**Product:** motorised friction-wheel travel drive that tows a hoist trolley or light bridge along an enclosed crane rail

**Who and why**
- Workshops with light overhead cranes still push their loads by hand. They want travel from the pendant, added to rails already hanging.

**Performance**
- Tow at least 450 N at both speeds: fast 36 to 45 m/min, creep 12 m/min or less.
- Duty 40 %.
- Count on a friction of only 0.25 against the painted steel rail.
- When power is off or fails, stop and hold 450 N unaided.

**Must fit**
- Rail: 82.6 mm wide inside, 22 mm slot underneath, running faces 28 mm above the underside, 90 mm clear height over them.
- Load: a 20 mm tow pin in a fork 30 mm wide, which may sit 5° aside and 30° above or below level.
- Buffers or a switch at either end: four M6 screws, 64 mm across by 30 mm high.
- Supply: 460 V, three-phase, 60 Hz. The crane's panel has fuses, an overload relay for each speed, and contactors for direction and speed.

**Limits**
- 470 mm along the rail, 530 mm across, 360 mm high including what enters the rail.
- 38 kg, because two fitters lift it overhead.
- IP54 (IEC 60529), -15 to +40 °C.

**Service**
- A worn driving surface is changed without opening the gearing.

**Business**
- 1,500 a year.
- Factory cost of 850 euros or less.
- We are crane builders with a machine shop and a press shop. Our plastics moulding machine can't make walls over 6 mm. Fitters have a bench press and hand tools, and no time for shimming or aligning shafts.

The designer's answer:

**Getting 450 N out of a smooth rail**

At a friction of 0.25, a pull of 450 N needs 450 / 0.25 = 1,800 N between tyre and rail. At a mass budget of 30 kg, the machine's own weight, some 300 N, would give about 75 N of pull. So the drive has to pinch the rail: wheels run inside on the running faces, and a driven tyre presses up against the underside, astride the slot.

I carry the tyre in a cradle that hangs from a small trolley. One end hinges on a pin; the other hangs on a sprung rod, 238 mm away. The tyre sits midway, so it gets twice the spring force less the 250 N or so that hangs in the cradle: 2 x 1,400 - 250 = about 2,550 N. I design for a pull of 500 N. It acts at the top of the tyre, 44.5 mm above the hinge, and in one direction takes off 500 x 44.5 / 119 = 187 N. The friction needed is then 500 / 2,360 = 0.21.

Sixteen disc springs in series give the 1,400 N in a column 36 mm long when free. They are stiff, about 110 N/mm at that load. A millimetre off the tyre's radius is 2 mm at the rod, and as the discs stiffen when released, it costs about 470 N at the tyre. I accept that and put a self-locking nut on the rod, to be retightened as the tyre wears.

The tyre is polyurethane, 180 mm in diameter, bonded to an iron hub. The cradle's ears reach 73 mm above the axis and pass under the rail, so a 150 mm tyre would leave them 2 mm of room; this one leaves 17.

**Power and where to put it**

500 N at 40 m/min is 333 W at the rail. Before rolling drag, three gear stages at 97 % each ask for 365 W from the motor, which I rate at 370 W. A two-pole motor at 3,380 rpm and a 180 mm tyre call for a reduction near 47.

If motor and gearbox sat in line on one side, about 17 kg of motor and 7 kg of gearbox would tip the trolley with some 54 N m. With the gearbox on the far side, about 23 N m is left. So the motor's drive has to cross the wheel. It does so inside it: the wheel's shaft is hollow, 35 mm outside and 17 mm inside, and a slender pinion shaft runs through it.

A worm would lose too much of 370 W at this ratio. Two spur stages of 12 and 82 teeth would save a layshaft. In module 1.75, hung below, their larger wheel reaches 155 mm under the axis; with 198 mm to the top of the trolley's wheels that takes 353 of the 360 mm. Even in module 1.25 it reaches 111 mm, before clearance and case wall. I accept the extra layshaft: three stages, 62/12 x 48/13 x 32/13 = 47.0, have centres of 37 to 39 mm, and the whole case reaches 88 mm down, which keeps it above the cradle's lower edge at 103 mm. The layshafts lie side by side under the axis, where their wheels dip into the oil. All gears are hobbed and case hardened.

**Two speeds and a brake from contactors alone**

An inverter would give any speed, but costs more than a second winding and needs a new panel. I put an eight-pole and a two-pole winding in the same 24 slots. At about 800 rpm the eight-pole one creeps.

A separate spring brake needs a coil, its supply and about 60 mm more behind the motor, which takes 477 mm across to 537. Instead the rotor is conical, 79.3 to 53.3 mm over 60 mm. Current draws it 2 mm into its bore, which lifts the brake; without current a spring pushes it back. The running gap is 0.35 mm, and braked it is 0.35 + 2 x 13/60 = 0.78 mm. Cylindrical roller bearings let the shaft slide, and a ball thrust bearing takes the spring's reaction.

One iron casting behind the motor is flywheel, fan and brake drum. The spring's 31 N on a 20° cone at a mean radius of 59.5 mm, with a lining friction of 0.35, gives 1.9 N m, or 90 N m at the wheel. A moulded cowl guards the fan and turns its air along the fins.

**No aligning at the bench**

The cradle is a ductile-iron sand casting. A welded frame would need the same boring after it had warped, and 1,500 a year pay for a pattern. Both 100 mm spigot bores and the hinge holes are bored in line from one side. Motor flange and gear cover each carry one bearing of the wheel shaft and drop into those bores with 0.04 mm of play. A bronze Oldham cross between rotor and pinion shaft takes up to 0.5 mm of remaining offset, and its deep slot takes the rotor's stroke.

The wheel hub slides onto a keyed seat and is clamped by a nut, so the shaft draws out with the gearbox still shut.

**In the slot**

The trolley is two 3 mm pressings back to back, with four cranked 4 mm legs welded on. Laser-cut blanks save blanking tools; the press gives the shape. Legs and webs together are 14 mm thick in the 22 mm slot, and 16 mm at its lower edge, where the cranks begin. Two 20 mm guide rollers steer. The four wheels are 80 x 21 mm and 78 mm over each pair. They carry (2,550 + 300) / 4 = about 710 N each on average, more on the motor's side, where the legs' stress is still to be worked out and tested. Their web is 7 mm thick and their rim 8 mm, too much for our moulding machine, so they are turned from cast polyamide. The legs' ends turn outward as tabs for the buffers.

The tow link is two pressed halves around a ball bush at each end. It is 123 mm between pins; 50 mm more would break the length limit.

**Other castings and bought parts**

Iron goes where stiffness or inertia counts: gear case, motor flange, flywheel. Stator housing, brake shield and gear cover are aluminium, for weight and cooling. Most cast walls get 1 to 3° of draft, and seats that must line up are cut in one set-up or from a turned register. Bearings, seals, disc springs, keys, rings, screws and cable fittings are bought.

**Assembly**

Weld and paint the trolley, then fit its wheels. Build the gearbox on its cover, and close and seal the case. Shrink the wound stator into its housing (the bench still needs an oven), fit shield, rotor and flange, then flywheel, terminal box and cowl. Lower the drive wheel into the cradle, slide the gearbox's shaft through it, fit nut and tail bearing, then the motor. Last come trolley, link and springs, and the oil.

**Check against the brief**

- Pull: not shown. 45 N m / 0.09 m = 500 N leaves 50 N, or 2 % of the tyre's load, for rolling drag. That drag must be worked out, and the motor enlarged if it takes more. The creep winding's torque is an estimate, to be tested.
- Speed: met, 40.7 and 9.6 m/min loaded, at most 43.4 and 10.8 idling (36 to 45 and 12 allowed).
- Friction 0.25: met at 0.21 with the springs set. After 1 mm of wear 450 N needs 0.24, so the nut must be followed up. The hardest starts, 105 N m at the wheel, will slip the tyre at a friction of 0.25. That stays open: their torque must come down, or the buyer accept the tyre's extra wear.
- Holding 450 N: met by calculation. The brake could hold about 1,000 N; at a friction of 0.25 the tyre slips first, near 580 N. Against a 450 N pull that leaves 130 N to stop the load, whose mass we must ask for to find the distance.
- Size: met, 421 x 477 x 322 mm in 470 x 530 x 360, and about 424 mm long with the link level.
- Mass: budget 30 kg. The parts as drawn add up nearer 34 kg with oil, still under 38; to be weighed. The extra 4 kg takes some 40 N off the tyre's force, which the spring nut makes good.
- Rail and buffers: met, wheels 78 mm wide in 82.6 and 80 high in 90, tab holes 64 x 30 mm. Tow pin: missed upward. The link swings 8° aside, 39° down and 97° up, but 30° up would lift its far pin 123 x sin 30° = 62 mm, and the hinge lies only 44.5 mm under the rail. The hinge must go lower, or the buyer say how high the fork can stand.
- Supply: met; contactors do all the switching.
- IP54, temperature and duty: to be tested.
- Tyre change: met, the gearing stays shut, but trolley, motor, tail bearing and wheel nut must come off, and the closed gearbox is unscrewed and drawn out with its shaft.
- Cost: not costed, so the 850 euros aren't shown until parts and hours are added up. The coil-less brake, the second winding, laser-cut blanks and sand castings serve it, at this volume too.

The weakest point is the brake's lift. On the fast winding I estimate 50 N of magnetic pull at standstill, 40 N at low voltage, against a spring of 31 to 35 N. On heavy starts the lift may end only as the rotor gains speed. That goes on the test bench first. If the pull falls short, a softer spring must go in: 31 x 580 / 1,000 = 18 N still brakes as hard as the tyre can grip.

design.py (build123d, millimetres) builds the pieces and their assembly, and ends with product, the parts list, where each made piece names the folder of its shop programs. Its other words: bodies: what moves as one, the first standing still; joins: how the copies of a body hold; joints: a tree, each at 0 in the pose drawn; after: joints that move first; holds_by: the pair that keeps a setting, or hand, or load; stops: copies that meet at the end of a range; loops: pins that close a linkage; couples: gears, screws, belts and cables; springs: their two ends; cables: drawn only; order: each copy with the way it comes from, and how far; show: about six seconds of the product at work; stands: false if it is held, hung or bolted down; slack: loose by nature, but captive; along: threaded on before the wire is fixed; part_of: the larger machine; yearly: how many are made in a year; spec: the ratings, loads, sizes and flows of such a product; turn: leaves its place by turning; drives: what moves each axis; tools: tool points with their payload; harnesses: wires and cables with their ends, holds and runs, cut to length; fills: oil, gas, sand, potting or vacuum in a vessel, not drawn; tolerances: datums, sizes and fits that matter, by piece. Part 1 of 4:

FILE: design.py
"""Friction-wheel travel drive for an enclosed crane rail: trolley, cradle, tyre, gearbox and conical brake motor."""

import math

from build123d import *


# Heights count from the drive axis. The rail runs along x, the link is at -x, the motor at -y, the gearbox at +y.
AXIS_HEIGHT = 127
SHRINK, PRESS, TIGHT = 0.05, 0.03, 0.01  # interference of a shrunk or driven seat, a pressed one, and a bearing ring that turns with its shaft
END_FLOAT = 0.5  # behind a shaft's free bearing
SLIP = 0.04  # play of a spigot or keyed seat, off the shaft
DRAFT, CAST_DRAFT = 0.5, 1.1
EDGE = 0.5  # the usual chamfer
M4_CLEAR, M5_CLEAR, M6_CLEAR, LOCK_WASHER_T, M4_LOCK_T = 4.5, 5.5, 6.6, 1.6, 1.2
RELIEF, RELIEF_W = 0.4, 1.3  # for the grinding wheel at a shoulder: off the diameter, and its width

# Trolley
SHEET, BEND_R, WEB_R, PRESS_R = 3, 4, 2.5, 1.5  # inner radii of the legs' tabs, of the webs' horns and beads, and of the link's lips
SPOT_D, SPOT_DEPTH, LEG_SPOT_Z, LEG_SPOT_PITCH, LINK_SPOT_PITCH = 8, 0.25, 101, 14, 33  # the dents that spot welds leave
PIN_D, PIN_X, PIN_Z, PIN_PLAY, PIN_EDGE = 20, 119, 45.5, 0.1, 1
TROLLEY_DROP, TROLLEY_SWING = 2, 3  # degrees: off the rail, the spring pulls the trolley down onto the tyre
WEB_TOP, WEB_GAP = 187, 4.5
WEB_JOG = (118, 128)
WEB_X, WEB_FOOT_X, WEB_FOOT_Z, ARCH_R = 79, 83, 78, 94.5
HORN_X, HORN_Y, HORN_Z, HORN_CORNER = 84.5, 12, 155, 1.5  # the webs' turned-out ends
DIMPLE_Z, DIMPLE_R = 161, 8
SIGHT_HOLE_Z, SIGHT_HOLE_D = 106, 6
CHEEK_Y, CHEEK_LOW, CHEEK_TOP, CHEEK_X, LEG_ARCH_R = 19, 24, 69, (98, 102), 96
LEG_T, LEG_X, LEG_TOP, LEG_CRANK, CRANK_R = 4, (52, 81), 110, (89, 72), 6
SHOULDER, SHOULDER_Z, SHOULDER_X = 2.5, (61, 66), (134, 144)  # it stiffens a cheek's top: its rise, and where it runs out below and toward the tab
TAB_X, TAB_Y, TAB_CORNER = 156, 40.5, 4
TAB_HOLE_Y, TAB_HOLE_PITCH, TAB_HOLE_D = 32, 30, 6.6
AXLE_X, AXLE_Z, AXLE_D = 43, 158, 20
WHEEL_D, WHEEL_W, WHEEL_Y = 80, 21, 18
WHEEL_LIP, WHEEL_LIP_D, WHEEL_CAP_D, WHEEL_CAP_Z, WHEEL_NOTCH = 3, 30, 38, 18.5, 4
WHEEL_HUB_D, WHEEL_RIM_D, WHEEL_HUB_DROP = 51, 63, 1
WHEEL_GROOVE, WHEEL_COVE, WHEEL_EDGE = 7, 2, 3
AXLE_SHOULDER, AXLE_TIP = WHEEL_Y + WHEEL_LIP, 3
WHEEL_BORE, CAP_GROOVE, CAP_BARB, CAP_PLAY = 34.92, (36, 15, 2), 0.35, 0.2  # the bore grips the bearing; the cap snaps into a groove: diameter, height, width
ROLLER_X, ROLLER_Z, ROLLER_D, ROLLER_H, ROLLER_EDGE = 40, 101, 20, 10, 0.8
ROLLER_WINDOW = (ROLLER_D + 2, ROLLER_H + 0.6, 1.5)
ROLLER_PIN_D, ROLLER_PIN_L = 6, 20
ROLLER_BUSH, ROLLER_RECESS = (8, 4, 12, 1), (12.5, 0.8)  # outside, length, flange and wall; a flange stands out of its recess and runs on the window's edge

# Link and pins
LINK_L, LINK_W, LINK_END, LINK_LIP, LIP_OVER, LINK_DROOP = 123, 46, 28, 12, 6, 14
LINK_NOSE, LINK_ARCH = (22, 17, 6), 35  # the corner where an end's arch begins: along, across, radius; the arch's radius
LINK_SWING, LINK_SWAY = (-25, 111), 8
BALL_R, BALL_PLAY, BUSH_D, BUSH_L, SOCKET_H = 15, 0.3, 24.5, 29.5, 6.5
PIVOT_PIN_L, ROD_PIN_L, CROSS_PIN_D, LONG_CROSS_PIN, SHORT_CROSS_PIN = 124, 66, 5, 35, 28
PLAIN_WASHER, PIN_WASHER = (21, 37, 3), (PIN_D, 32, 4)
PIVOT_SLEEVE_D, PIVOT_CROSS_Y, ROD_CROSS_Y, EAR_PLAY = 25, 53.5, 26, 0.8

# Spring rod
EYE_D, EYE_L, EYE_SEAT = 34, 34, 4
ROD_D, ROD_THREAD, ROD_PITCH, ROD_EDGE, ROD_PLAY = 15, 14, 2, 1.5, 0.5
ROD_PLAIN, ROD_THREAD_AT = 70, 115  # the nut can follow 5 mm of tyre wear
SPRING_SLEEVE_D, SPRING_SLEEVE_L, SEAT_T, SEAT_EDGE = 25, 41, 3, 1
SLEEVE_SPIGOT_D, SLEEVE_SPIGOT_L, SEAT_CUP = 22, 6, 3
GUIDE_D, GUIDE_L = 18, 42  # the lower seat's tube, on which the discs slide
DISC_OD, DISC_ID, DISC_T, DISC_FITTED, DISCS = 35.5, 18.3, 1.25, 2.2, 16  # DIN 2093 B 35.5, 2.25 high when free: 160 N as drawn, 1400 N on the rail
# The tyre then presses with 2550 N, or 2360 N when the rated pull unloads it, and needs a friction of 0.21.

# Cradle
CRADLE_X, CRADLE_TOP, CRADLE_LOW, CRADLE_R = 140, 71, 103, 124
EAR_X, EAR_TOP, EAR_CORNER, EAR_T = 98, 73, 26, 9
ROOM_Y, EAR_Y, WALL_Y, FACE_Y = 42, 47, 50, 55  # a side wall's inner face, and its outer one at the ends, in the middle and on the land
DISH_X, DISH_R, DISH_SLOPE = 95, 180, 14
WALL_EDGE, COVE, BLEND = 1.5, 2.5, 8
LIP_X, LIP_Y, LIP_T, LIP_TURN, LIP_R = 101, 39, 6, 28, 30  # over the spring's shelf the walls turn inward
CROSS_WALL_X, CROSS_WALL_T, CROSS_WALL_LEAN = 96, 5, 6
SHELF_TOP, SHELF_T, SHELF_X, SHELF_R = -2, 7, 141.5, 130
LAND_R, SPIGOT_D, SPIGOT_L = 66.5, 100, 10
LAND_DRAFT, LAND_COVE, LAND_CORNER = 3, 1.5, 5
LAND_ARM_W, LAND_ARM_GAP, LAND_NOTCH_D = 18, 2.2, 7  # an arm of the land bears each corner of a flange, and ends in a notch so far before its screw's axis
LAND_HOLLOW_R, LAND_HOLLOW = 61, 5  # behind a land, so that the wall stays even
FLANGE_SCREWS, FLANGE_T = 130, 10
JIG_HOLE_X, JIG_HOLE_Z = 102, -53

# Drive wheel
TYRE_D, TYRE_W, RIM_D, RIM_T = 180, 56, 150, 4
HUB_R, HUB_L, HUB_WEB, HUB_HOLES, HUB_HOLE_R, HUB_HOLE_D = 27, 40, 6, 6, 49, 28
SHAFT_D, SHAFT_BORE, COLLAR_D = 35, 17, 40
WHEEL_NUT, WHEEL_NUT_SLOT, WHEEL_NUT_PITCH, WHEEL_NUT_RELIEF = (50, 11), (5, 2), 1.5, (32.7, 3)  # M35 x 1.5: outside and height; a slot's width and depth; the thread's relief
TAIL_Y = -46.5

# Oldham coupling and pinion shaft, in the hollow shaft
CROSS_Y, CROSS_D, CROSS_L, CROSS_SLOT, CROSS_DEPTHS, CROSS_LEAD = -46, 20, 31, 6, (15, 7), 0.8  # the deeper slot takes the rotor's stroke
CROSS_HOLE_D, CROSS_SINK_D, CROSS_SCREW_SHOULDER, CROSS_SCREW_THREAD, TANG_HOLE_L = 5, 8, (4, 6), (3, 0.5, 7), 10
TANG_W, ROTOR_TANG, PINION_TANG, STUB_D = CROSS_SLOT - 2 * SLIP, (-21, -6), (-21.5, -14.5), 18  # each tang's end and root, along its own shaft
INPUT_BEARING_Y, PINION_BODY_D, SEAL_LEAD_Y = -12, 13.6, (58, 62)

# Bearings and seals: bore, outside, width
B6000, B6006, B6007, B6200, B6202, B6801 = (10, 26, 8), (30, 55, 13), (35, 62, 14), (10, 30, 9), (15, 35, 11), (12, 21, 5)
NU204, B51105, HK1210, HK1512, LAY_WASHER = (20, 47, 14), (25, 42, 11), (12, 16, 10), (15, 21, 12), (12.2, 24, 1.5)
GROOVE_15, GROOVE_20, GROOVE_47, GROOVE_62 = (14.3, 1.1), (19, 1.3), (49.5, 1.85), (65, 2.15)  # DIN 471 and 472: diameter, width
NEEDLE_SEAT_D, NEEDLE_RACE_D, LAY_CUP_SEAT_D = HK1512[1] - 2 * TIGHT, HK1512[0], HK1210[1] - PRESS  # N6 in steel, h6, and R6 in aluminium
GROOVE_12, GROOVE_21, GROOVE_34, GROOVE_36 = (11.3, 1.1), (22, 1.1), (32.3, 1.3), (37.2, 1.3)  # for flat rings without lugs: on the pinion shaft, in and on the hollow shaft, in a running wheel
THRUST_BALLS, THRUST_BALL, THRUST_RACE_R = 14, 6.35, (B51105[0] + B51105[1]) / 4
OUTPUT_SEAL, PINION_SEAL, FRONT_SEAL, REAR_SEAL = (40, 62, 7), (15, 21, 5), (20, 35, 7), (20, 47, 7)
# Keys DIN 6885: width, height, length, depth in the shaft, depth in the hub
WHEEL_KEY, FAN_KEY, FIRST_KEY, SECOND_KEY = (10, 8, 36, 5, 3.3), (6, 6, 32, 3.5, 2.8), (5, 5, 10, 3, 2.3), (6, 6, 14, 3.5, 2.8)

# Gearbox; stations count outward from its flange face
CASE_HALF, CASE_LOW, CASE_SHOULDER, CASE_RIDGE, CASE_DROP = 75, 80, 57, 71, 6
CASE_CROWN, CASE_TOP_CORNER, CASE_LOW_CORNER, CASE_DRAFT, CASE_WALL = 160, 50, 22, 1.5, 4.5
CASE_L, CASE_BAND, CASE_SLOPES, CASE_BLENDS, CASE_EDGE = 99, 17, (28, 7), (20, 60), 12.5
CASE_FLANGE, CASE_TOP_SCREW, CASE_LOW_SCREW, FLUTE_R = (82, 400, 14), (66, 59), (40, -77), 7
POCKET_R, POCKET_CORNER, BREATHER_AT, LEVEL_PLUG_AT, POCKET_FLOOR = 9.5, 4, 82, 88.5, 27
DRAIN_AT, DRAIN_Y, DRAIN_PAD_T, DRAIN_SLOPE = 36, -81.5, 6, 40
PORT_D, PORT_THREAD, PORT_L, PORT_SEAT_D, PORT_SINK, PLUG_L = 10, 10, 22, 16, 1.7, 8
GEAR_PLATE, GEAR_PLATE_STUDS, STUD, PLATE_T = (118, 22), 108, (2, 3), 0.5
COVER_R, COVER_RIM_R, COVER_T, MOUTH_R = 72, 71.7, 8, 66.5
COVER_SUNK = 0.1  # under the case's flange, so that the flange itself bears on the cradle
COVER_SCREW_R, COVER_SCREWS, COVER_DOWELS, DOWEL_D = 63.5, (30, 150, 200, 270, 340), (0, 180), 5  # angles
DOWEL_PLAY, DOWEL_POSITION = 0.02, 0.02  # the cover's dowels slide into the case; the zone in which each of their holes lies
LEDGE, LEDGE_T, BOSS_L, BOSS_D, BOSS_HOLE_L = COVER_T, 6.5, 17.5, 12, 12  # the holes are blind, to keep the oil in
SINK_D, SEAT_RELIEF_D, LAY_BOSS_WALL, OIL_HOLE_R, OIL_HOLE_D = 11.6, 20, 4, 26.5, 7
TORQUE_DOWEL_R, TORQUE_DOWEL_L, TORQUE_DOWEL_OUT = 60.5, 12, 5  # it passes the gearbox's reaction to the cradle's land
COVER_POCKETS, COVER_POCKET_SPAN = ((35.5, 16, 2), (41, 9, -4)), 180  # radius, width and floor of each; degrees
MAIN_BEARING_AT, OUTPUT_SEAL_AT, LAY_BEARING_AT = -18, -28, 66.5
LAY_SEAT_AT, LAY_CUP_AT, LAY_END_AT = -2.5, -2.2, -2  # the floor of a needle cup's seat, the cup, and the layshaft in it
LAY_SHOULDER_AT = COVER_T + LAY_WASHER[2] + END_FLOAT
# Stages: module, pinion's teeth, wheel's teeth, pinion's shift. At the peak torque the flanks bear 1000, 1270 and 1360 MPa
STAGE_1, STAGE_2, STAGE_3 = (1, 12, 62, 0.3), (1.25, 13, 48, 0.4), (1.75, 13, 32, 0.4)
SPLINE, SPLINE_BORE, SPLINE_NECK_D, SPLINE_ROOM = (1, 32, 32, 0), 30.2, 29.4, 0.1  # the output gear's seat, hobbed like a wheel; its room over the tips
PINION_BACKLASH, WHEEL_BACKLASH = 0.02, 0.1  # the pinions' tips stay 0.4 modules wide
OUTPUT_GEAR_AT, SECOND_GEAR_AT, FIRST_GEAR_AT = 10.5, 37.5, 53.5
OUTPUT_GEAR_W, SECOND_GEAR_W, FIRST_GEAR_W = 26, 15, 11
GEAR_RING_AT, GEAR_RING_W, GEAR_RECESS_D, NEEDLE_AT = 33, 2.5, 41, 21.5
FIRST_SEAT_D, SECOND_SEAT_D, LAY_BODY_D = 14, 18, 12
PINION_AT, PINION_W, NECK_D, NECK_L = 52, 14, 10, 12  # a hob runs out in a neck

# Motor; stations count outward from its flange face
MOTOR_FLANGE_W, BARREL_R, BARREL_BORE_R = 148, 70, 64.5
CORNER_RIB, CORNER_RIB_T, LUG_R, LUG_T = 42, 5, 87, 10
STATOR_AT, STATOR_L, STATOR_D, HOUSING_R, REGISTER_R = 59, 60, 134, 71, 68
STATOR_SHRINK, STATOR_PIN, STATOR_PIN_Z = 0.1, (4, 6), 12  # a hot housing gives up 0.07 of its grip, so a pin keys the core too
CORE_STEP_D, CORE_STEP_L, CORE_GROOVE, HOUSING_LIP_D, HOUSING_LEAD = 129, 5, (64.7, 4.2, 16), 131, 2  # the groove's floor, width and length
FIN_R, FIN_PITCH, FIN_T, FIN_DRAFT, FIN_FILLET = 89, 22.5, 3.6, 2.2, 1.5
TIE_R, HOOD_W, HOOD_GAP, TIE_LUG_L, FIN_GAP, REGISTER_L = 79.5, 16, 3, 15, 1.5, 2.5
TUNNEL = (16, 11.6, 1.5)  # in each hood
SHIELD_AT = STATOR_AT + STATOR_L
SHIELD_FIN_STEP, SHIELD_L, SHIELD_END_R, COWL_SEAT_R, SPOT_FACE_D = 32, 46, 65.5, 85, 11
LUG_FROM, CATCH_Z, CATCH_X, CATCH_Y, CATCH_FIN = 40, (19.5, 30), (31, 45), 67, (38, 6)  # degrees; the catch's ends, its neck's sides, its underside; its fin's place and thickness
TOP_BOSS_D, TOP_BOSS_H, LUG_FILLET = 11, 2, 1
BEARING_HUB_R, FLANGE_WEB, SHIELD_WEB, CONE_BORE_R, TAIL_HUB_R, SPIGOT_BORE_R = 29, 7, 6, 50, 33, 44
BOX_PAD_X, BOX_PAD_AT, BOX_PAD, BOX_PAD_CORNERS, BOX_PAD_SCREWS, LEAD_HOLE_Y = 85, 14.5, (24, 58), (6, 15), 47, 11.5
PAD_WELL, PAD_WELL_D, PAD_THREAD = (15, 37, 7), 10, 13
BORE_FRONT, BORE_REAR, AIR_GAP, STROKE = 80, 54, 0.35, 2
VOLTS, HERTZ, SLOW_AMPS, FAST_AMPS = 460, 60, 0.7, 0.9
SLOTS, SLOT_R, SLOT_W, SLOT_CORNER, SLOT_MOUTH = 24, (41, 53.3), 6.4, 1.2, 2.4  # the yoke behind them carries 1.48 T on two poles
LINER_T, LINER_CUFF, DIVIDER_R, DIVIDER_T, WEDGE_T, VARNISH = 0.2, 3, 48.2, 0.25, 0.5, 0.02
LINER_L, LINED = STATOR_L + 2 * LINER_CUFF, LINER_T + 2 * VARNISH
OVERHANG_GAP, SLOW_OVERHANG, FAST_OVERHANG, OVERHANG_BORE_R, OVERHANG_R, LEAD_PITCH = 4, 13.5, 25, 42, 57, 1.5
SLOW_BEND, FAST_BENDS, COLLAR_T, LACING, LACING_TURNS = 3, (4, 8.5), 1, (2, 0.4), 12
BARS, BAR_R, BAR_NECK, ROTOR_TOOTH, CAGE_RING, CAGE_VANE = 19, (18.5, 25.5), 1.4, 4.2, (18, 26.5, 14), (4, 2.2, 5)
SKEW, CAGE_VANES = 360 / SLOTS, 9
ROTOR_AT, CORE_SEAT_D, NOSE_AT, ROTOR_BODY_D, ROTOR_COLLAR = STATOR_AT - STROKE, 26, -5, 26, (30, 12)
FRONT_BEARING_AT, THRUST_AT, REAR_BEARING_AT, REAR_SEAL_AT = 6, 148, 166, 183
RACE_SHIFT = 0.5  # of the roller bearings' inner rings with the brake on; the rollers keep their full track up to 3.5 of stroke
GREASE_CAP_AT, GREASE_GROOVE = 22, (46, 30, 36)  # the groove lies round the thrust balls: its diameter, and its ends in the shield
THRUST_FLANGE, THRUST_FLANGE_D, THRUST_TUBE, THRUST_TUBE_D, THRUST_SEAT_L = 6, 42, 16, 28, 4
THRUST_BORE = NU204[0] + 0.1
BRAKE_SPRING_OD, BRAKE_WIRE, BRAKE_SPRING_FREE, BRAKE_COILS = 34, 2, 44, 3
BRAKE_SPRING_L = THRUST_AT - THRUST_FLANGE - ROTOR_AT - STATOR_L
LINING_AT, LINING_L, LINING_R, LINING_T, BRAKE_CONE = 177, 14, 62, 4, 20
TAKE_UP = 8  # the adjusting ring can move the flywheel so far, which follows 2.9 of the lining's wear
FAN_AT, FAN_L, FAN_R, FAN_HUB_R = 176, 68, 76.5, 31.5
DOME_R, DOME_L, DOME_CORNER, DOME_RISE = 72, 46, 21, 3
FAN_CONE_L, DOME_WALL, FAN_BOSS_R, RING_SCREW_DEPTH = 24, 8, 16, 15
VANE_PAIRS, VANE_SPREAD, VANE_TURN, VANE_T, VANE_R, VANE_END_R, VANE_CORNER, VANE_EDGE, VANE_FILLET = 6, 9.5, 3, 5.5, 81, 76.5, 31, 1.6, 2.2
FAN_SEAT_D, FAN_SEAT_AT, FAN_KEY_AT, RING_THREAD, RING_PITCH, RING_THREAD_AT, SHAFT_TIP_AT = 18, 192, 215, 16, 1.5, 233, 255
RING_D, RING_T, RING_BOSS, RING_BOSS_D, RING_FILLET = 56, 5, 12, 23, 1.5
RING_SCREW_R, RING_HOLE_D, RING_TURN, RING_RELIEF, CENTRE_D = 21, M5_CLEAR, 8, (13.7, 3), 6

# Fan cowl; heights count from the shield's face
COWL_R, COWL_WALL, COWL_PLAY, COWL_DRAFT, COWL_RIM = 89.3, 2.5, 0.1, 1.5, SHIELD_FIN_STEP + 1
TONGUE_X, TONGUE_TIP = (35.5, 58), 9  # a tongue reaches over each catch of the shield
HOOK_R, HOOK_T, HOOK_LAND = 87.2, 2, 2  # its hook stands beside its edge, where a slide can form it
COWL_END, COWL_CORNER, COWL_RIB = 147, 22, 1.2
VENTS, VENT_R, VENT = 24, 49, (32, 6)  # too narrow for a finger, and 18 from the vanes

# Terminal box: x toward the fan, y up, z outward from the pad
BOX_W, BOX_H, BOX_D, BOX_WALL, BOX_END, BOX_CORNER = 64, 118, 43, 3, 4.5, 4
BOX_SHIFT, BOX_SKIRT, SKIRT_Y, SKIRT_R, BOX_FILLET, MOTOR_PLATE = 13, 10, 32, 60, 1, (34, 66)
FOOT_RIM, FOOT_BOSS_D, BOX_BOSS_D, STRIP_RIB, LID_FILLET = 2, 9.5, 7, 1.6, 0.4
LID_D, LID_CROWN, LID_EDGE, LID_LIP, LID_SCREW_X, LID_SCREW_Y, SEAL_T = 7, 2.5, 3.5, 1.3, 8, 53, 2
SQUEEZE, FOAM_SQUEEZE = 0.4, 0.6  # of the pad's rubber gasket, and of the lid's, which takes about 60 N
BOX_SLEEVE, SLEEVE_HOLE_D, BOX_WASHER, RING_LUG_T = (4.2, 6, 8), 6.2, (4.3, 9, 0.8), 0.8  # the box's screws tighten on steel sleeves, which set the gasket's squeeze
BOX_FOOT = BOX_SLEEVE[2] - BOX_WALL - SEAL_T + SQUEEZE
ENTRY_X, ENTRY_Z, ENTRY_D, ENTRY_PITCH, ENTRY_SEAT_D, ENTRY_SINK = -11.5, 20, 25, 1.5, 34, 1  # M25 x 1.5
GLAND_H, GLAND_THREAD, GLAND_HOLE_D, GLAND_NUT = 27, 9, 25.25, (28, 31, 3.5)  # the nut across flats and corners, and its height
ENTRY_SEAL, ENTRY_SEATED, NUT_CHEEK_Z, NUT_PLAY = (ENTRY_D, 30, 1.5), 1.2, 29, 0.35
ENTRY_PAD_R, STRAP_W, STRAP_T, STRAP_EYE, STRAP_END = 15.5, 12, 0.8, (GLAND_HOLE_D, GLAND_NUT[0]), 6
STRIP_Y, STRIP_Z, STRIP_POLES, STRIP_PITCH, STRIP_W, STRIP_SCREWS = -4, 16, 7, 8, 16.5, 40
STRIP_BORE_Z, STRIP_DECK, LEAD_HOLE_D, CABLE_D = 3.4, 6.4, 12, 11.5
LEAD_TUBE = (10, LEAD_HOLE_D, 15)  # lines the shield's hole, and stands out of both its edges

# Plain bushes: bore, outside, length, chamfer
GREASE_CAP = (ROTOR_BODY_D + 0.8, NU204[1] + SHRINK, 4, 0.3)
PIVOT_SLEEVE = (PIN_D + 0.2, PIVOT_SLEEVE_D, EAR_Y - EAR_T - CHEEK_Y - LEG_T - EAR_PLAY, 0.4)
ROD_EYE = (PIN_D, EYE_D, EYE_L, 1)
SHAFT_SPACER = (SHAFT_D + 0.1, COLLAR_D, OUTPUT_GEAR_AT - MAIN_BEARING_AT - B6007[2], 0.3)

ON = (Align.CENTER, Align.CENTER, Align.MIN)
UNDER = (Align.CENTER, Align.CENTER, Align.MAX)


def tan(degrees):
    return math.tan(math.radians(degrees))


def polar(r, degrees):
    return r * math.cos(math.radians(degrees)), r * math.sin(math.radians(degrees))


def centres(stage):
    return stage[0] * (stage[1] + stage[2]) / 2


# The layshafts lie side by side under the axis, where their wheels dip into the oil.
LAY_ANGLE = math.degrees(math.acos((centres(STAGE_1) ** 2 + centres(STAGE_3) ** 2 - centres(STAGE_2) ** 2) / (2 * centres(STAGE_1) * centres(STAGE_3)))) / 2
FIRST_LAY, SECOND_LAY = polar(centres(STAGE_1), -90 - LAY_ANGLE), polar(centres(STAGE_3), LAY_ANGLE - 90)
RATIO = math.prod(s[2] / s[1] for s in (STAGE_1, STAGE_2, STAGE_3))
ROD_X, ROD_Z = -PIN_X + polar(2 * PIN_X, -TROLLEY_DROP)[0], PIN_Z + polar(2 * PIN_X, -TROLLEY_DROP)[1]
ROD_L = round(AXIS_HEIGHT + ROD_Z)
ROD_LIFT = PIN_Z + polar(2 * PIN_X, TROLLEY_SWING - TROLLEY_DROP)[1] - ROD_Z
GUIDE_ROOM = round(GUIDE_L - DISCS * DISC_FITTED - SEAT_T + ROD_LIFT, 1)
SPIRAL_RINGS = (FACE_Y + NEEDLE_AT + HK1512[2], INPUT_BEARING_Y - GROOVE_21[1])  # before needle cup and input bearing
CROSS_SINK = PINION_TANG[0] - CROSS_SCREW_SHOULDER[1] - CROSS_Y
REAR_SEATS = ((FIRST_LAY, B6000), (SECOND_LAY, B6200))


def outline(*corners, on=Plane.XY, grown=0):
    """A sketch through corners (u, v) or (u, v, radius)."""
    points = [c[:2] for c in corners]
    clockwise = sum(a[0] * b[1] - a[1] * b[0] for a, b in zip(points, points[1:] + points[:1])) < 0
    with BuildSketch(on) as sketch:
        Polygon(*(points[::-1] if clockwise else points), align=None)
        for u, v, radius in (c for c in corners if len(c) == 3):
            fillet(sketch.vertices().sort_by_distance((u, v, 0))[0], radius)
        if grown:
            offset(amount=grown, kind=Kind.INTERSECTION)
    return sketch.sketch


def half_section(*corners):
    """The half section (r, z) of a round piece."""
    return outline(*corners, on=Plane.XZ)


def creases(part):
    """The edges at which a part's faces meet at an angle."""
    normals = {}
    for face in part.faces():
        for edge in face.edges():
            normals.setdefault(edge, []).append(face.normal_at(edge @ 0.5))
    return ShapeList(edge for edge, (first, *others) in normals.items() if others and first.get_angle(others[0]) > 5)


def spans(start, *steps):
    """A shaft from z = start, by steps (diameter, end) or, for a cone, (diameter, end, diameter there), as the two corners (r, z) of each step."""
    return [((d / 2, z), ((cone or [d])[0] / 2, end)) for z, (d, end, *cone) in zip((start, *(step[1] for step in steps)), steps)]


def stepped(start, *steps, lead=EDGE):
    """The half section of a solid shaft, chamfered at both ends; a negative lead flares the ends of a bore."""
    (first, _), *corners, (last, end) = dict.fromkeys(corner for span in spans(start, *steps) for corner in span)
    return half_section((0, start), (first - lead, start), (first, start + abs(lead)), *corners, (last, end - abs(lead)), (last - lead, end), (0, end))


def seat_to(d, shoulder):
    """The steps of a ground seat that ends at a shoulder."""
    return (d, shoulder - RELIEF_W), (d - RELIEF, shoulder)


def seat_from(shoulder, d, end):
    return (d - RELIEF, shoulder + RELIEF_W), (d, end)


def crowned(half, crown, corner, on=Plane.XY):
    """A square with bowed sides and round corners."""
    with BuildSketch(on) as sketch:
        Rectangle(3 * half, 3 * half)
        for k in range(4):
            with Locations(polar(half - crown, 90 * k)):
                Circle(crown, mode=Mode.INTERSECT)
        fillet([v for v in sketch.vertices() if abs(v.X * v.Y) > 1], corner)
    return sketch.sketch


def teeth(stage, pinion):
    """Module, number, shift and backlash of a stage's pinion or wheel."""
    return (stage[0], stage[1], stage[3], PINION_BACKLASH) if pinion else (stage[0], stage[2], -stage[3], WHEEL_BACKLASH)


def tip_d(stage, pinion):
    module, count, shift, _ = teeth(stage, pinion)
    return module * (count + 2 + 2 * shift)


def tooth_gaps(stage, pinion, z=0, beyond=0.1):
    """The gaps of involute teeth, 20 degrees, with a tooth on +x; their flanks run so many modules beyond the tips."""
    (module, count, shift, backlash), angle = teeth(stage, pinion), math.radians(20)
    pitch = module * count / 2
    base, root, top = pitch * math.cos(angle), pitch + module * (shift - 1.25), tip_d(stage, pinion) / 2 + beyond * module
    thick, foot = module * (math.pi / 2 + 2 * shift * math.tan(angle)) - backlash, max(base, root)

    def flank(r):
        roll = math.acos(min(base / r, 1))
        return polar(r, 180 / count - math.degrees(thick / (2 * pitch) + math.tan(angle) - angle - math.tan(roll) + roll))

    with BuildSketch() as gap:
        with BuildLine():
            Polyline((root, 0), *map(flank, sorted({root, foot})))
            ThreePointArc(flank(foot), flank((2 * foot + top) / 3), flank(top))
            Line(flank(top), (top + module, 0))
            mirror(about=Plane.XZ)
        make_face()
    with BuildSketch(Plane.XY.offset(z)) as sketch:
        with PolarLocations(0, count, 180 / count):
            add(gap.sketch)
    return sketch.sketch


def key_plane(d, key, z):
    """The floor of a shaft's keyway, on its +x side."""
    return Plane((d / 2 - key[3], 0, z), x_dir=(0, 0, 1), z_dir=(1, 0, 0))


def keyseat(d, key, z):
    with BuildSketch(key_plane(d, key, z)) as sketch:
        SlotOverall(key[2], key[0])
    return sketch.sketch


def keyed_bore(d, key):
    with BuildSketch() as sketch:
        Circle(d / 2)
        Rectangle(d / 2 + key[4], key[0], align=(Align.MIN, Align.CENTER))
    return sketch.sketch


def tang_flats(end, root):
    """What is milled off both sides of a shaft's end to leave a tang for the coupling."""
    with BuildPart() as flats:
        extrude(half_section((TANG_W / 2, end), (CROSS_D, end), (CROSS_D, root), (TANG_W / 2, root, EDGE)), amount=CROSS_D, both=True)
        mirror(about=Plane.YZ)
    return flats.part


def spot_dent():
    """An electrode's mark in a face at z = 0."""
    with BuildPart() as dent:
        Cone(SPOT_D / 2 - 1, SPOT_D / 2, SPOT_DEPTH, align=UNDER)
    return dent.part


def fins(offsets, tip_r, root_r, sides=range(4), thick=FIN_T):
    """Cooling fins: parallel ones on each of the motor's four sides, whose round tips end on a circle."""
    with BuildSketch() as sketch:
        for u in offsets:
            root, tip = math.sqrt(root_r**2 - u**2), math.sqrt(tip_r**2 - u**2)
            foot = thick / 2 + (tip - root) * tan(FIN_DRAFT)
            fin = outline((root, u - foot), (tip, u - thick / 2, 0.4 * thick), (tip, u + thick / 2, 0.4 * thick), (root, u + foot))
            for side in sides:
                add(fin, rotation=90 * side)
    return sketch.sketch


def drawn_within(section, *rim):
    """A section drawn along z and cut to a round rim (r, z), whose cones give its ends draft toward the die's slides."""
    with BuildPart() as body:
        extrude(section, amount=rim[-1][1], both=True)
        revolve(half_section((0, rim[0][1]), *rim, (0, rim[-1][1])), Axis.Z, mode=Mode.INTERSECT)
    return body.part


def ring(bore, outside, length, edge=0.0):
    with BuildPart() as part:
        with BuildSketch():
            Circle(outside / 2)
            Circle(bore / 2, mode=Mode.SUBTRACT)
        extrude(amount=length)
        if edge:
            chamfer(part.edges().filter_by(GeomType.CIRCLE), edge)
    return part.part


# ---------------------------------------------------------------- trolley


def web_form(skin):
    """What lies behind the web's inner face (skin 0) or its outer one (SHEET): splayed foot, jog, horns, dimple and beads."""
    (low, high), (upper, lower), top, back, lean = WEB_JOG, LEG_CRANK, WEB_TOP + 20, 15, skin / 5
    splay = math.degrees(math.atan2(CHEEK_Y + SHOULDER - SHEET, upper - lower))  # the foot backs the legs' cranks, and is welded to them
    knee = upper - (SHEET - skin) * tan(splay / 2)
    foot = [(back, lower), (-skin - (knee - lower) * tan(splay), lower), (-skin, knee, CRANK_R + LEG_T + SHEET - skin)]
    with BuildPart() as form:
        extrude(outline(*foot, (-skin, low - lean, 9 - skin), (-WEB_GAP - skin, high - lean, 6 + skin), (-WEB_GAP - skin, top), (back, top), on=Plane.YZ), amount=HORN_X + back)
        extrude(outline((WEB_X - 1, 0), (WEB_X - 1, -WEB_GAP - skin), (HORN_X - skin, -WEB_GAP - skin, WEB_R + SHEET - skin), (HORN_X - skin, -2 * HORN_Y - skin, 2 * SHEET + skin),
                        (HORN_X + back, -2 * HORN_Y - skin), (HORN_X + back, 0), on=Plane.XY.offset(top)), amount=HORN_Z - back - skin - top)
        # a bead takes half of the guide roller's pin
        with BuildSketch(Plane((ROLLER_X, 0, ROLLER_Z), x_dir=(0, 1, 0), z_dir=(1, 0, 0))):
            SlotCenterToCenter(ROLLER_PIN_L - 2, ROLLER_PIN_D + 2 * skin, rotation=90)
            Rectangle(ROLLER_D, 2 * ROLLER_PIN_L, align=(Align.MIN, Align.CENTER), mode=Mode.INTERSECT)
        revolve(axis=Axis((ROLLER_X, 0, 0), (0, 0, 1)))
        fillet([e for e in creases(form.part) if (e.center() - (ROLLER_X, 0, ROLLER_Z)).length < ROLLER_PIN_L], WEB_R + SHEET - skin)
        mirror(about=Plane.YZ)
        # the dimple meets the other web's, and is spot welded to it
        foot = DIMPLE_R + (SHEET - skin) / 4
        revolve(outline((0, -skin), (foot, -skin, 6 - skin), (foot + 8, -WEB_GAP - skin, 3 + skin), (foot + 12, -WEB_GAP - skin), (foot + 12, -HORN_Y), (0, -HORN_Y),
                        on=Plane.XY.offset(DIMPLE_Z)), Axis((0, 0, DIMPLE_Z), (0, 1, 0)), mode=Mode.SUBTRACT)
    return form.part


def web_outline(horn_x):
    """The web's rim, seen from its side, with horns that reach to horn_x."""
    with BuildSketch() as rim:
        add(outline((0, WEB_FOOT_Z), (WEB_FOOT_X, WEB_FOOT_Z, 3), (WEB_FOOT_X, 109, 6), (WEB_X, 118, 8), (WEB_X, HORN_Z, 1.5), (horn_x, HORN_Z), (horn_x, WEB_TOP), (0, WEB_TOP)))
        Circle(ARCH_R, mode=Mode.SUBTRACT)
        fillet(rim.vertices().group_by(Axis.Y)[0].sort_by(Axis.X)[0], SHEET)
        mirror(about=Plane.YZ)
    return rim.sketch


def make_web_plate():
    """One of two pressings that stand back to back; its outer side is -y."""
    with BuildPart() as web:
        add(web_form(SHEET))
        add(web_form(0), mode=Mode.SUBTRACT)
        with BuildSketch(Plane.XZ):
            add(web_outline(HORN_X + 1))
            with Locations((-AXLE_X, AXLE_Z), (AXLE_X, AXLE_Z)):
                Circle(AXLE_D / 2, mode=Mode.SUBTRACT)
            with Locations((-ROLLER_X, ROLLER_Z), (ROLLER_X, ROLLER_Z)):
                RectangleRounded(*ROLLER_WINDOW, mode=Mode.SUBTRACT)
            with Locations((0, SIGHT_HOLE_Z)):
                Circle(SIGHT_HOLE_D / 2, mode=Mode.SUBTRACT)
        extrude(amount=HORN_Y + SHEET, both=True, mode=Mode.INTERSECT)
        with Locations((0, -HORN_Y, WEB_TOP)):
            Box(3 * HORN_X, HORN_Y, WEB_TOP - WEB_FOOT_Z, align=(Align.CENTER, Align.MAX, Align.CENTER), mode=Mode.SUBTRACT)
        fillet(web.edges().filter_by(Axis.X).filter_by_position(Axis.Y, -HORN_Y - 0.01, 0.01 - HORN_Y), HORN_CORNER)
        with Locations(Plane.XZ.offset(SHEET).location * Pos(0, DIMPLE_Z)):
            add(spot_dent(), mode=Mode.SUBTRACT)
    return web.part


def leg_form(skin):
    """What lies behind the leg's inner face (skin 0) or its outer one (LEG_T): crank, shoulder and tab."""
    (upper, lower), (foot, rise), (fall, end) = LEG_CRANK, SHOULDER_Z, SHOULDER_X
    back, out, hollow = 15, CHEEK_Y + SHOULDER, CRANK_R + LEG_T
    top, bottom, tip, past = LEG_TOP + back, CHEEK_LOW - back, TAB_Y + back, TAB_X + 2 * back
    crank = [(-SHEET, top), (-SHEET, upper, hollow), (-out, lower, CRANK_R), (-out, rise, CRANK_R), (-CHEEK_Y, foot, hollow), (-CHEEK_Y, bottom)]
    run_out = [(0, -out), (fall, -out, CRANK_R), (end, -CHEEK_Y, hollow), (TAB_X, -CHEEK_Y)]
    tab = [(end + SHEET, -CHEEK_Y), (TAB_X, -CHEEK_Y, BEND_R + LEG_T), (TAB_X, -tip, hollow), (past, -tip)]
    with BuildPart() as form:
        extrude(outline((back, top), *crank, (back, bottom), on=Plane.YZ, grown=skin), amount=TAB_X - BEND_R - LEG_T)
        extrude(outline((0, back), *run_out, (TAB_X, back), grown=skin), amount=top, mode=Mode.INTERSECT)
        extrude(outline((end + SHEET, back), *tab, (past, back), grown=skin), amount=top)
        split(bisect_by=Plane.XY.offset(bottom))
    return form.part


def leg_outline(end):
    """The leg's rim, seen from its side, as far as x = end."""
    (near, far), (heel, neck), knee = LEG_X, CHEEK_X, LEG_CRANK[0]
    return outline((near, LEG_TOP, 5), (far, LEG_TOP, 5), (far, knee + 1, 10), (neck, CHEEK_TOP, 20), (end, CHEEK_TOP), (end, CHEEK_LOW), (heel, CHEEK_LOW, 12),
                   (*polar(LEG_ARCH_R + 1, 32), 80), (*polar(LEG_ARCH_R, 49), 20), (near, knee - 7, 8))


def make_right_leg():
    """A cranked pressing from the web down to the pin, ending in a buffer tab; its outer side is -y."""
    middle = (CHEEK_LOW + CHEEK_TOP) / 2
    with BuildPart() as leg:
        add(leg_form(LEG_T))
        add(leg_form(0), mode=Mode.SUBTRACT)
        with BuildSketch(Plane.XZ):
            add(leg_outline(TAB_X + 1))
            with Locations((PIN_X, PIN_Z)):
                Circle(PIN_D / 2, mode=Mode.SUBTRACT)
        extrude(amount=TAB_Y, mode=Mode.INTERSECT)
        fillet(leg.edges().filter_by(Axis.X).group_by(Axis.Y)[0], TAB_CORNER)
        with BuildSketch(Plane.YZ.offset(TAB_X)):
            with Locations((-TAB_HOLE_Y, middle)):
                with GridLocations(0, TAB_HOLE_PITCH, 1, 2):
                    Circle(TAB_HOLE_D / 2)
        extrude(amount=-LEG_T, mode=Mode.SUBTRACT)
        with Locations(Plane.XZ.offset(SHEET + LEG_T).location * Pos(sum(LEG_X) / 2, LEG_SPOT_Z)):
            with GridLocations(LEG_SPOT_PITCH, 0, 2, 1):
                add(spot_dent(), mode=Mode.SUBTRACT)
    return leg.part


def make_left_leg():
    with BuildPart() as leg:
        add(make_right_leg())
        mirror(about=Plane.YZ, mode=Mode.REPLACE)
    return leg.part


def make_axle():
    (root, width), groove = GROOVE_15, AXLE_SHOULDER + B6202[2]
    with BuildPart() as axle:
        revolve(stepped(-groove - AXLE_TIP, (B6202[0], -groove - width), (root, -groove), (B6202[0], -AXLE_SHOULDER), (AXLE_D - SLIP, AXLE_SHOULDER),
                        (B6202[0], groove), (root, groove + width), (B6202[0], groove + AXLE_TIP)), Axis.Z)
    return axle.part


def wheel_profiles():
    """The crowned tread and the stepped bore, from the cap's side."""
    r, w, cap, seat = WHEEL_D / 2, WHEEL_W, WHEEL_CAP_D / 2, WHEEL_BORE / 2
    return ([(r - 5, w), (r - 0.5, w, 3), (r, w / 2, 60), (r - 0.5, 0, 3), (r - 5, 0)],
            [(cap, w - WHEEL_HUB_DROP), (cap, WHEEL_CAP_Z), (seat, WHEEL_CAP_Z), (seat, WHEEL_LIP), (WHEEL_LIP_D / 2, WHEEL_LIP), (WHEEL_LIP_D / 2, WHEEL_HUB_DROP)])


def make_running_wheel():
    """Too thick for the moulding machine, it is cut from cast polyamide, and its grooves have upright flanks"""
    (tread, bore), hub, rim = wheel_profiles(), WHEEL_HUB_D / 2, WHEEL_RIM_D / 2
    groove = [(rim, 0, WHEEL_EDGE), (rim, WHEEL_GROOVE, WHEEL_COVE), (hub, WHEEL_GROOVE, WHEEL_COVE), (hub, WHEEL_HUB_DROP, WHEEL_EDGE)]
    with BuildPart() as wheel:
        revolve(half_section(*tread, *groove, *bore[::-1], *[(r, WHEEL_W - z, radius) for r, z, radius in groove[::-1]]), Axis.Z)
        with Locations((0, 0, CAP_GROOVE[1])):
            Cylinder(CAP_GROOVE[0] / 2, CAP_GROOVE[2], align=ON, mode=Mode.SUBTRACT)
        with Locations((0, 0, WHEEL_LIP + B6202[2])):  # damp polyamide loses its grip, so a ring shuts the bearing in
            Cylinder(GROOVE_36[0] / 2, GROOVE_36[1], align=ON, mode=Mode.SUBTRACT)
        with BuildSketch(Plane((WHEEL_CAP_D / 2 - 1, 0, WHEEL_CAP_Z))):
            SlotCenterToCenter(2, WHEEL_NOTCH)  # notch to lever the cap out
        extrude(amount=WHEEL_W - WHEEL_CAP_Z, mode=Mode.SUBTRACT)
    return wheel.part


def make_wheel_cap():
    rim, skirt, barb, catch = WHEEL_CAP_D / 2 - CAP_PLAY, WHEEL_BORE / 2 - EDGE, WHEEL_BORE / 2 + CAP_BARB, sum(CAP_GROOVE[1:]) - WHEEL_CAP_Z - CAP_PLAY
    with BuildPart() as cap:
        revolve(half_section((0, 1.8), (14, 1.8), (14.5, 1.5, 1), (rim, 1.5, 0.5), (rim, 0), (skirt, 0, EDGE), (skirt, catch, EDGE), (barb, catch), (barb, catch - 0.3), (skirt, catch - 1.25),
                             (skirt - 1.1, catch - 1.25), (skirt - 1.2, 0, 0.5), (0, 0)), Axis.Z)
    return cap.part


def make_guide_roller():
    """A flanged bush is pressed into each of its ends"""
    with BuildPart() as roller:
        Cylinder(ROLLER_D / 2, ROLLER_H)
        chamfer(roller.edges().filter_by(GeomType.CIRCLE), ROLLER_EDGE)
        with Locations(Plane.XY.offset(ROLLER_H / 2), Plane.YX.offset(ROLLER_H / 2)):
            CounterBoreHole(ROLLER_BUSH[0] / 2, ROLLER_RECESS[0] / 2, ROLLER_RECESS[1])
    return roller.part


# ---------------------------------------------------------------- link, pins and spring rod


def link_form(skin):
    """What lies behind the link half's back (skin 0) or its hollow side (SHEET): a channel with two domes."""
    half, wide, top = LINK_W / 2 - skin, LINK_W, 2 * LINK_LIP + skin
    side = [(half, skin, PRESS_R + SHEET - skin), (half, top, 3 * SHEET + skin), (wide, top), (wide, -LINK_LIP)]
    with BuildPart() as form:
        extrude(outline(*side, *[(-c[0], *c[1:]) for c in side[::-1]], on=Plane.YZ.offset(LINK_L / 2)), amount=LINK_L / 2 + 2 * LINK_END, both=True)
        with Locations((0, 0), (LINK_L, 0)):
            Sphere(BALL_R + skin, arc_size1=0, align=ON)
        fillet([wire.edge() for face in form.faces() for wire in face.inner_wires()], EDGE + SHEET - skin)
    return form.part


def make_link_half():
    """A shallow channel with half a ball socket at each end; two are spot welded back to back."""
    side = [(LIP_OVER + 1, (LINK_W - 1) / 2 - SHEET), LINK_NOSE]
    end = [*side, (LINK_END, 0, LINK_ARCH), *[(x, -y, *r) for x, y, *r in side[::-1]]]
    with BuildPart() as link:
        extrude(outline(*[(LINK_L + x, y, *r) for x, y, *r in end], *[(-x, -y, *r) for x, y, *r in end]), amount=SOCKET_H)
        with BuildSketch(Plane.XZ.offset(LINK_W / 2 - SHEET - 1)):
            with Locations((LINK_L / 2, 0)):
                RectangleRounded(LINK_L + 2 * LIP_OVER, 2 * LINK_LIP, SHEET)
        extrude(amount=SHEET + 2)
        mirror(about=Plane.XZ)
        add(link_form(SHEET), mode=Mode.INTERSECT)
        add(link_form(0), mode=Mode.SUBTRACT)
        with Locations((LINK_L / 2, 0, SHEET)):
            with GridLocations(LINK_SPOT_PITCH, 0, 3, 1):
                add(spot_dent(), mode=Mode.SUBTRACT)
    return link.part


def make_ball_bush():
    with BuildPart() as bush:
        Sphere(BALL_R - BALL_PLAY / 2)
        Cylinder(BUSH_D / 2, BUSH_L)
        Hole(PIN_D / 2)
        chamfer([e for e in bush.edges().filter_by(GeomType.CIRCLE) if abs(e.center().Z) > BUSH_L / 2 - EDGE], EDGE)
    return bush.part


def cross_drilled_pin(length, cross):
    with BuildPart() as pin:
        revolve(stepped(-length / 2, (PIN_D - PIN_PLAY, length / 2), lead=PIN_EDGE), Axis.Z)
        with Locations((0, 0, -cross), (0, 0, cross)):
            Cylinder(CROSS_PIN_D / 2, 2 * PIN_D, rotation=(0, 90, 0), mode=Mode.SUBTRACT)
    return pin.part


def make_pivot_pin():
    return cross_drilled_pin(PIVOT_PIN_L, PIVOT_CROSS_Y)


def make_rod_pin():
    return cross_drilled_pin(ROD_PIN_L, ROD_CROSS_Y)


def make_pivot_sleeve():
    return ring(*PIVOT_SLEEVE)


def make_rod_eye():
    with BuildPart() as eye:
        add(ring(*ROD_EYE))
        with BuildSketch(Plane((EYE_D / 2 - EYE_SEAT, 0, EYE_L / 2), z_dir=(1, 0, 0))):
            Circle(ROD_D / 2)
        extrude(amount=EYE_SEAT, mode=Mode.SUBTRACT)  # seat for the welded rod
    return eye.part


def make_spring_rod():
    """z counts down the rod from the pin's axis."""
    with BuildPart() as rod:
        revolve(stepped(EYE_D / 2 - EYE_SEAT, (ROD_D - PIN_PLAY, ROD_PLAIN), (ROD_THREAD, ROD_L), lead=ROD_EDGE), Axis.Z)
    return rod.part


def make_spring_sleeve():
    """Pressed into the cradle's shelf, it guides the rod; the step in its bore stops the lower seat at 83 % of the discs' travel"""
    with BuildPart() as sleeve:
        revolve(stepped(-SLEEVE_SPIGOT_L, (SLEEVE_SPIGOT_D + SHRINK, 0), (SPRING_SLEEVE_D + SHRINK, SPRING_SLEEVE_L)), Axis.Z)
        revolve(stepped(-SLEEVE_SPIGOT_L, (ROD_D + ROD_PLAY, SPRING_SLEEVE_L - GUIDE_ROOM), (GUIDE_D + 2 * ROD_PLAY, SPRING_SLEEVE_L), lead=-EDGE), Axis.Z, mode=Mode.SUBTRACT)
    return sleeve.part

def make_upper_seat():
    """A cup on the sleeve's end, which lies at z = 0."""
    with BuildPart() as seat:
        with BuildSketch(Plane.XY.offset(-SEAT_CUP)):
            Circle(DISC_OD / 2)
        extrude(amount=SEAT_CUP + SEAT_T)
        chamfer(seat.edges().sort_by(Axis.Z)[0], SEAT_EDGE)
        Cylinder(SPRING_SLEEVE_D / 2, SEAT_CUP, align=UNDER, mode=Mode.SUBTRACT)
        Hole((GUIDE_D + ROD_PLAY) / 2)
    return seat.part


def make_lower_seat():
    """Its hard tube keeps the discs off the rod's thread"""
    with BuildPart() as seat:
        revolve(stepped(-GUIDE_L, (GUIDE_D, 0), (DISC_OD, SEAT_T)), Axis.Z)
        fillet(seat.edges().sort_by_distance((0, GUIDE_D / 2, 0))[0], EDGE)
        Hole((ROD_THREAD + ROD_PLAY / 2) / 2)
    return seat.part


# ---------------------------------------------------------------- cradle and drive wheel


def wheel_room():
    """Half of the room between the walls and over the shelves; it is open below, so that dirt falls through"""
    far, clear, (dx, dy) = CRADLE_X + 20, FACE_Y + 5, polar(LIP_T / 2, 90 + LIP_TURN)
    end = [(far, far), (far, SHELF_TOP), (CROSS_WALL_X, SHELF_TOP, COVE + 1), (CROSS_WALL_X - far * tan(CROSS_WALL_LEAN), -far)]
    ear = [(-far, EAR_T - EAR_Y), (-EAR_X, EAR_T - EAR_Y, BLEND), (BLEND - EAR_X, -ROOM_Y, BLEND)]
    lip = [(LIP_X + dx - (ROOM_Y - LIP_Y + dy) / tan(LIP_TURN), -ROOM_Y, LIP_R), (LIP_X + dx, dy - LIP_Y, COVE), (LIP_X - dx, -dy - LIP_Y, COVE),
           (LIP_X - dx - (clear - LIP_Y - dy) / tan(LIP_TURN), -clear)]
    with BuildPart() as room:
        extrude(outline(*end, *[(-x, *z) for x, *z in end[::-1]], on=Plane.XZ), amount=ROOM_Y + EDGE)
        with Locations((0, 0, SHELF_TOP)):
            Box(2 * far, 2 * far, far - SHELF_TOP, align=ON)
        extrude(outline(*ear, *lip, (far, -clear), (far, 0), (-far, 0)), amount=far, both=True, mode=Mode.INTERSECT)
        fillet([e for e in creases(room.part) if 1 - clear < e.center().Y < -1 and abs(e.center().X) < far - 1 and 1 - far < e.center().Z < SHELF_TOP + 1], COVE)
    return room.part


def motor_screws():
    return [(x * FLANGE_SCREWS / 2, z * FLANGE_SCREWS / 2) for z in (1, -1) for x in (-1, 1)]


def land(side, screws):
    """The foot of the motor's (-1) or the gearbox's (1) land, with an arm toward each screw of its flange."""
    with BuildSketch(Plane((0, side * WALL_Y, 0), x_dir=(-side, 0, 0), z_dir=(0, side, 0))) as foot:
        Circle(LAND_R)
        for x, z in screws:
            Rectangle(math.hypot(x, z) - LAND_ARM_GAP, LAND_ARM_W, rotation=math.degrees(math.atan2(z, x)), align=(Align.MIN, Align.CENTER))
        fillet([v for v in foot.vertices() if abs(v.Y) > 1], LAND_CORNER)
    return foot.sketch


def cradle_body(stock=0.0):
    """The cradle without its holes: two side walls, joined at each end by a shelf and a cross wall; stock raises the lands."""
    far, under, outer = CRADLE_X + 20, SHELF_TOP - SHELF_T, CROSS_WALL_X + CROSS_WALL_T
    with BuildPart() as cradle:
        Box(2 * far, EAR_Y, 2 * far, align=(Align.CENTER, Align.MAX, Align.CENTER))
        with BuildPart() as dish:  # the wall swells over the wheel
            with BuildSketch(Plane.XZ.offset(EAR_Y - 1)):
                with BuildLine():
                    flank = JernArc((DISH_X, 0), (0, -1), DISH_R, -40)
                    Polyline(flank @ 0, (DISH_X, far), (0, far))
                    Line(flank @ 1, (0, (flank @ 1).Y))
                    mirror(about=Plane.YZ)
                make_face()
            extrude(amount=WALL_Y - EAR_Y + 1)
            top = dish.faces().sort_by(Axis.Y)[0]
            chamfer(top.edges().sort_by(Axis.Z)[1:-1], DISH_SLOPE, WALL_Y - EAR_Y + EDGE, reference=top)
        split(bisect_by=Plane.XY.offset(-CRADLE_LOW - 2))
        fillet([e for e in creases(cradle.part) if abs(e.center().X) < PIN_X and -CRADLE_LOW < e.center().Z < far - 1], BLEND)
        extrude(outline((CRADLE_X, CRADLE_TOP), (DISH_SLOPE - EAR_X, CRADLE_TOP, BLEND), (-EAR_X, EAR_TOP, BLEND), (-CRADLE_X, EAR_TOP, EAR_CORNER),
                        (-CRADLE_X, -CRADLE_LOW, CRADLE_R), (CRADLE_X, -CRADLE_LOW, CRADLE_R), on=Plane.XZ), amount=FACE_Y, mode=Mode.INTERSECT)
        add(wheel_room(), mode=Mode.SUBTRACT)
        with BuildPart(mode=Mode.SUBTRACT) as pockets:
            extrude(outline((far, under), (outer, under, CROSS_WALL_T), (outer - far * tan(CROSS_WALL_LEAN), -far), (far, -far), on=Plane.XZ), amount=ROOM_Y)
            fillet(pockets.faces().sort_by(Axis.Y)[0].edges(), COVE)
            mirror(about=Plane.YZ)
        with BuildPart():  # the shelves' ends are bowed
            with Locations((SHELF_X - SHELF_R, 0, under)):
                Cylinder(SHELF_R, SHELF_T, align=ON)
            with Locations((PIN_X, 0, under)):
                Box(far, ROOM_Y, SHELF_T, align=(Align.MIN, Align.MAX, Align.MIN), mode=Mode.INTERSECT)
            mirror(about=Plane.YZ)
        fillet([e for e in creases(cradle.part) if e.center().Y < -1 and abs(e.center().Z - under - SHELF_T / 2) < 1], BLEND)
        fillet([e for e in creases(cradle.part) if e.center().Y < -1], WALL_EDGE)
        floor, brim = ROOM_Y + LAND_HOLLOW, LAND_HOLLOW_R + LAND_HOLLOW
        revolve(outline((0, 0), (0, -floor), (LAND_HOLLOW_R, -floor, COVE), (brim, -ROOM_Y, COVE), (brim + COVE, -ROOM_Y), (brim, 0)), Axis.Y, mode=Mode.SUBTRACT)
        mirror(about=Plane.XZ)
        for side, screws in ((-1, motor_screws()), (1, case_screws())):
            extrude(land(side, screws), amount=FACE_Y - WALL_Y + stock, taper=LAND_DRAFT)
        fillet([e for e in creases(cradle.part) if abs(abs(e.center().Y) - WALL_Y) < 0.01], LAND_COVE)
    return cradle.part


def make_cradle():
    with BuildPart() as cradle:
        add(cradle_body())
        with BuildSketch(Plane.XZ):
            Circle(SPIGOT_D / 2)
            with Locations((-PIN_X, PIN_Z)):
                Circle(PIN_D / 2)
        extrude(amount=FACE_Y, both=True, mode=Mode.SUBTRACT)
        for side, screws in ((-1, motor_screws()), (1, case_screws())):
            with Locations(*[Plane((x, side * FACE_Y, z), z_dir=(0, side, 0)) for x, z in screws]):
                CounterBoreHole(3, LAND_NOTCH_D / 2, FACE_Y - WALL_Y, FACE_Y - ROOM_Y)  # M6
        with BuildSketch(Plane.XZ):
            with Locations((-JIG_HOLE_X, JIG_HOLE_Z), (JIG_HOLE_X, JIG_HOLE_Z)):
                Circle(3)  # for the jig
        extrude(amount=-FACE_Y, mode=Mode.SUBTRACT)
        with Locations(Plane((0, FACE_Y, TORQUE_DOWEL_R), z_dir=(0, 1, 0))):
            Hole(DOWEL_D / 2, FACE_Y - ROOM_Y)
        with Locations((PIN_X, 0, SHELF_TOP)):
            Cylinder(SLEEVE_SPIGOT_D / 2, SHELF_T, align=UNDER, mode=Mode.SUBTRACT)
    return cradle.part


def hub_holes():
    """Cast through the web, with draft to both sides; they also take a puller's claws"""
    with BuildPart() as holes:
        with BuildSketch():
            with PolarLocations(HUB_HOLE_R, HUB_HOLES, 180 / HUB_HOLES):
                Circle(HUB_HOLE_D / 2)
        extrude(amount=HUB_WEB, both=True, taper=-LAND_DRAFT)
    return holes.part


def make_wheel_hub():
    """It slides onto its keyed seat (H7/g6), and a nut clamps it to the shaft's collar"""
    w, rim = TYRE_W / 2, RIM_D / 2
    side = [(HUB_R, HUB_L / 2), (HUB_R + 1, HUB_WEB / 2, 5), (rim - RIM_T - 1, HUB_WEB / 2, 5), (rim - RIM_T, w), (rim, w)]
    with BuildPart() as hub:
        revolve(half_section((0, HUB_L / 2), *side, *[(c[0], -c[1], *c[2:]) for c in side[::-1]], (0, -HUB_L / 2)), Axis.Z)
        Hole(SHAFT_D / 2)
        chamfer([e for e in hub.edges().filter_by(GeomType.CIRCLE) if abs(e.radius - SHAFT_D / 2) < 0.01], EDGE)
        extrude(keyed_bore(SHAFT_D, WHEEL_KEY), amount=w, both=True, mode=Mode.SUBTRACT)
        add(hub_holes(), mode=Mode.SUBTRACT)
    return hub.part


def make_tyre():
    w = TYRE_W / 2
    with BuildPart() as tyre:
        revolve(half_section((RIM_D / 2, -w), (TYRE_D / 2, 1 - w, 2), (TYRE_D / 2, w - 1, 2), (RIM_D / 2, w)), Axis.Z)
    return tyre.part
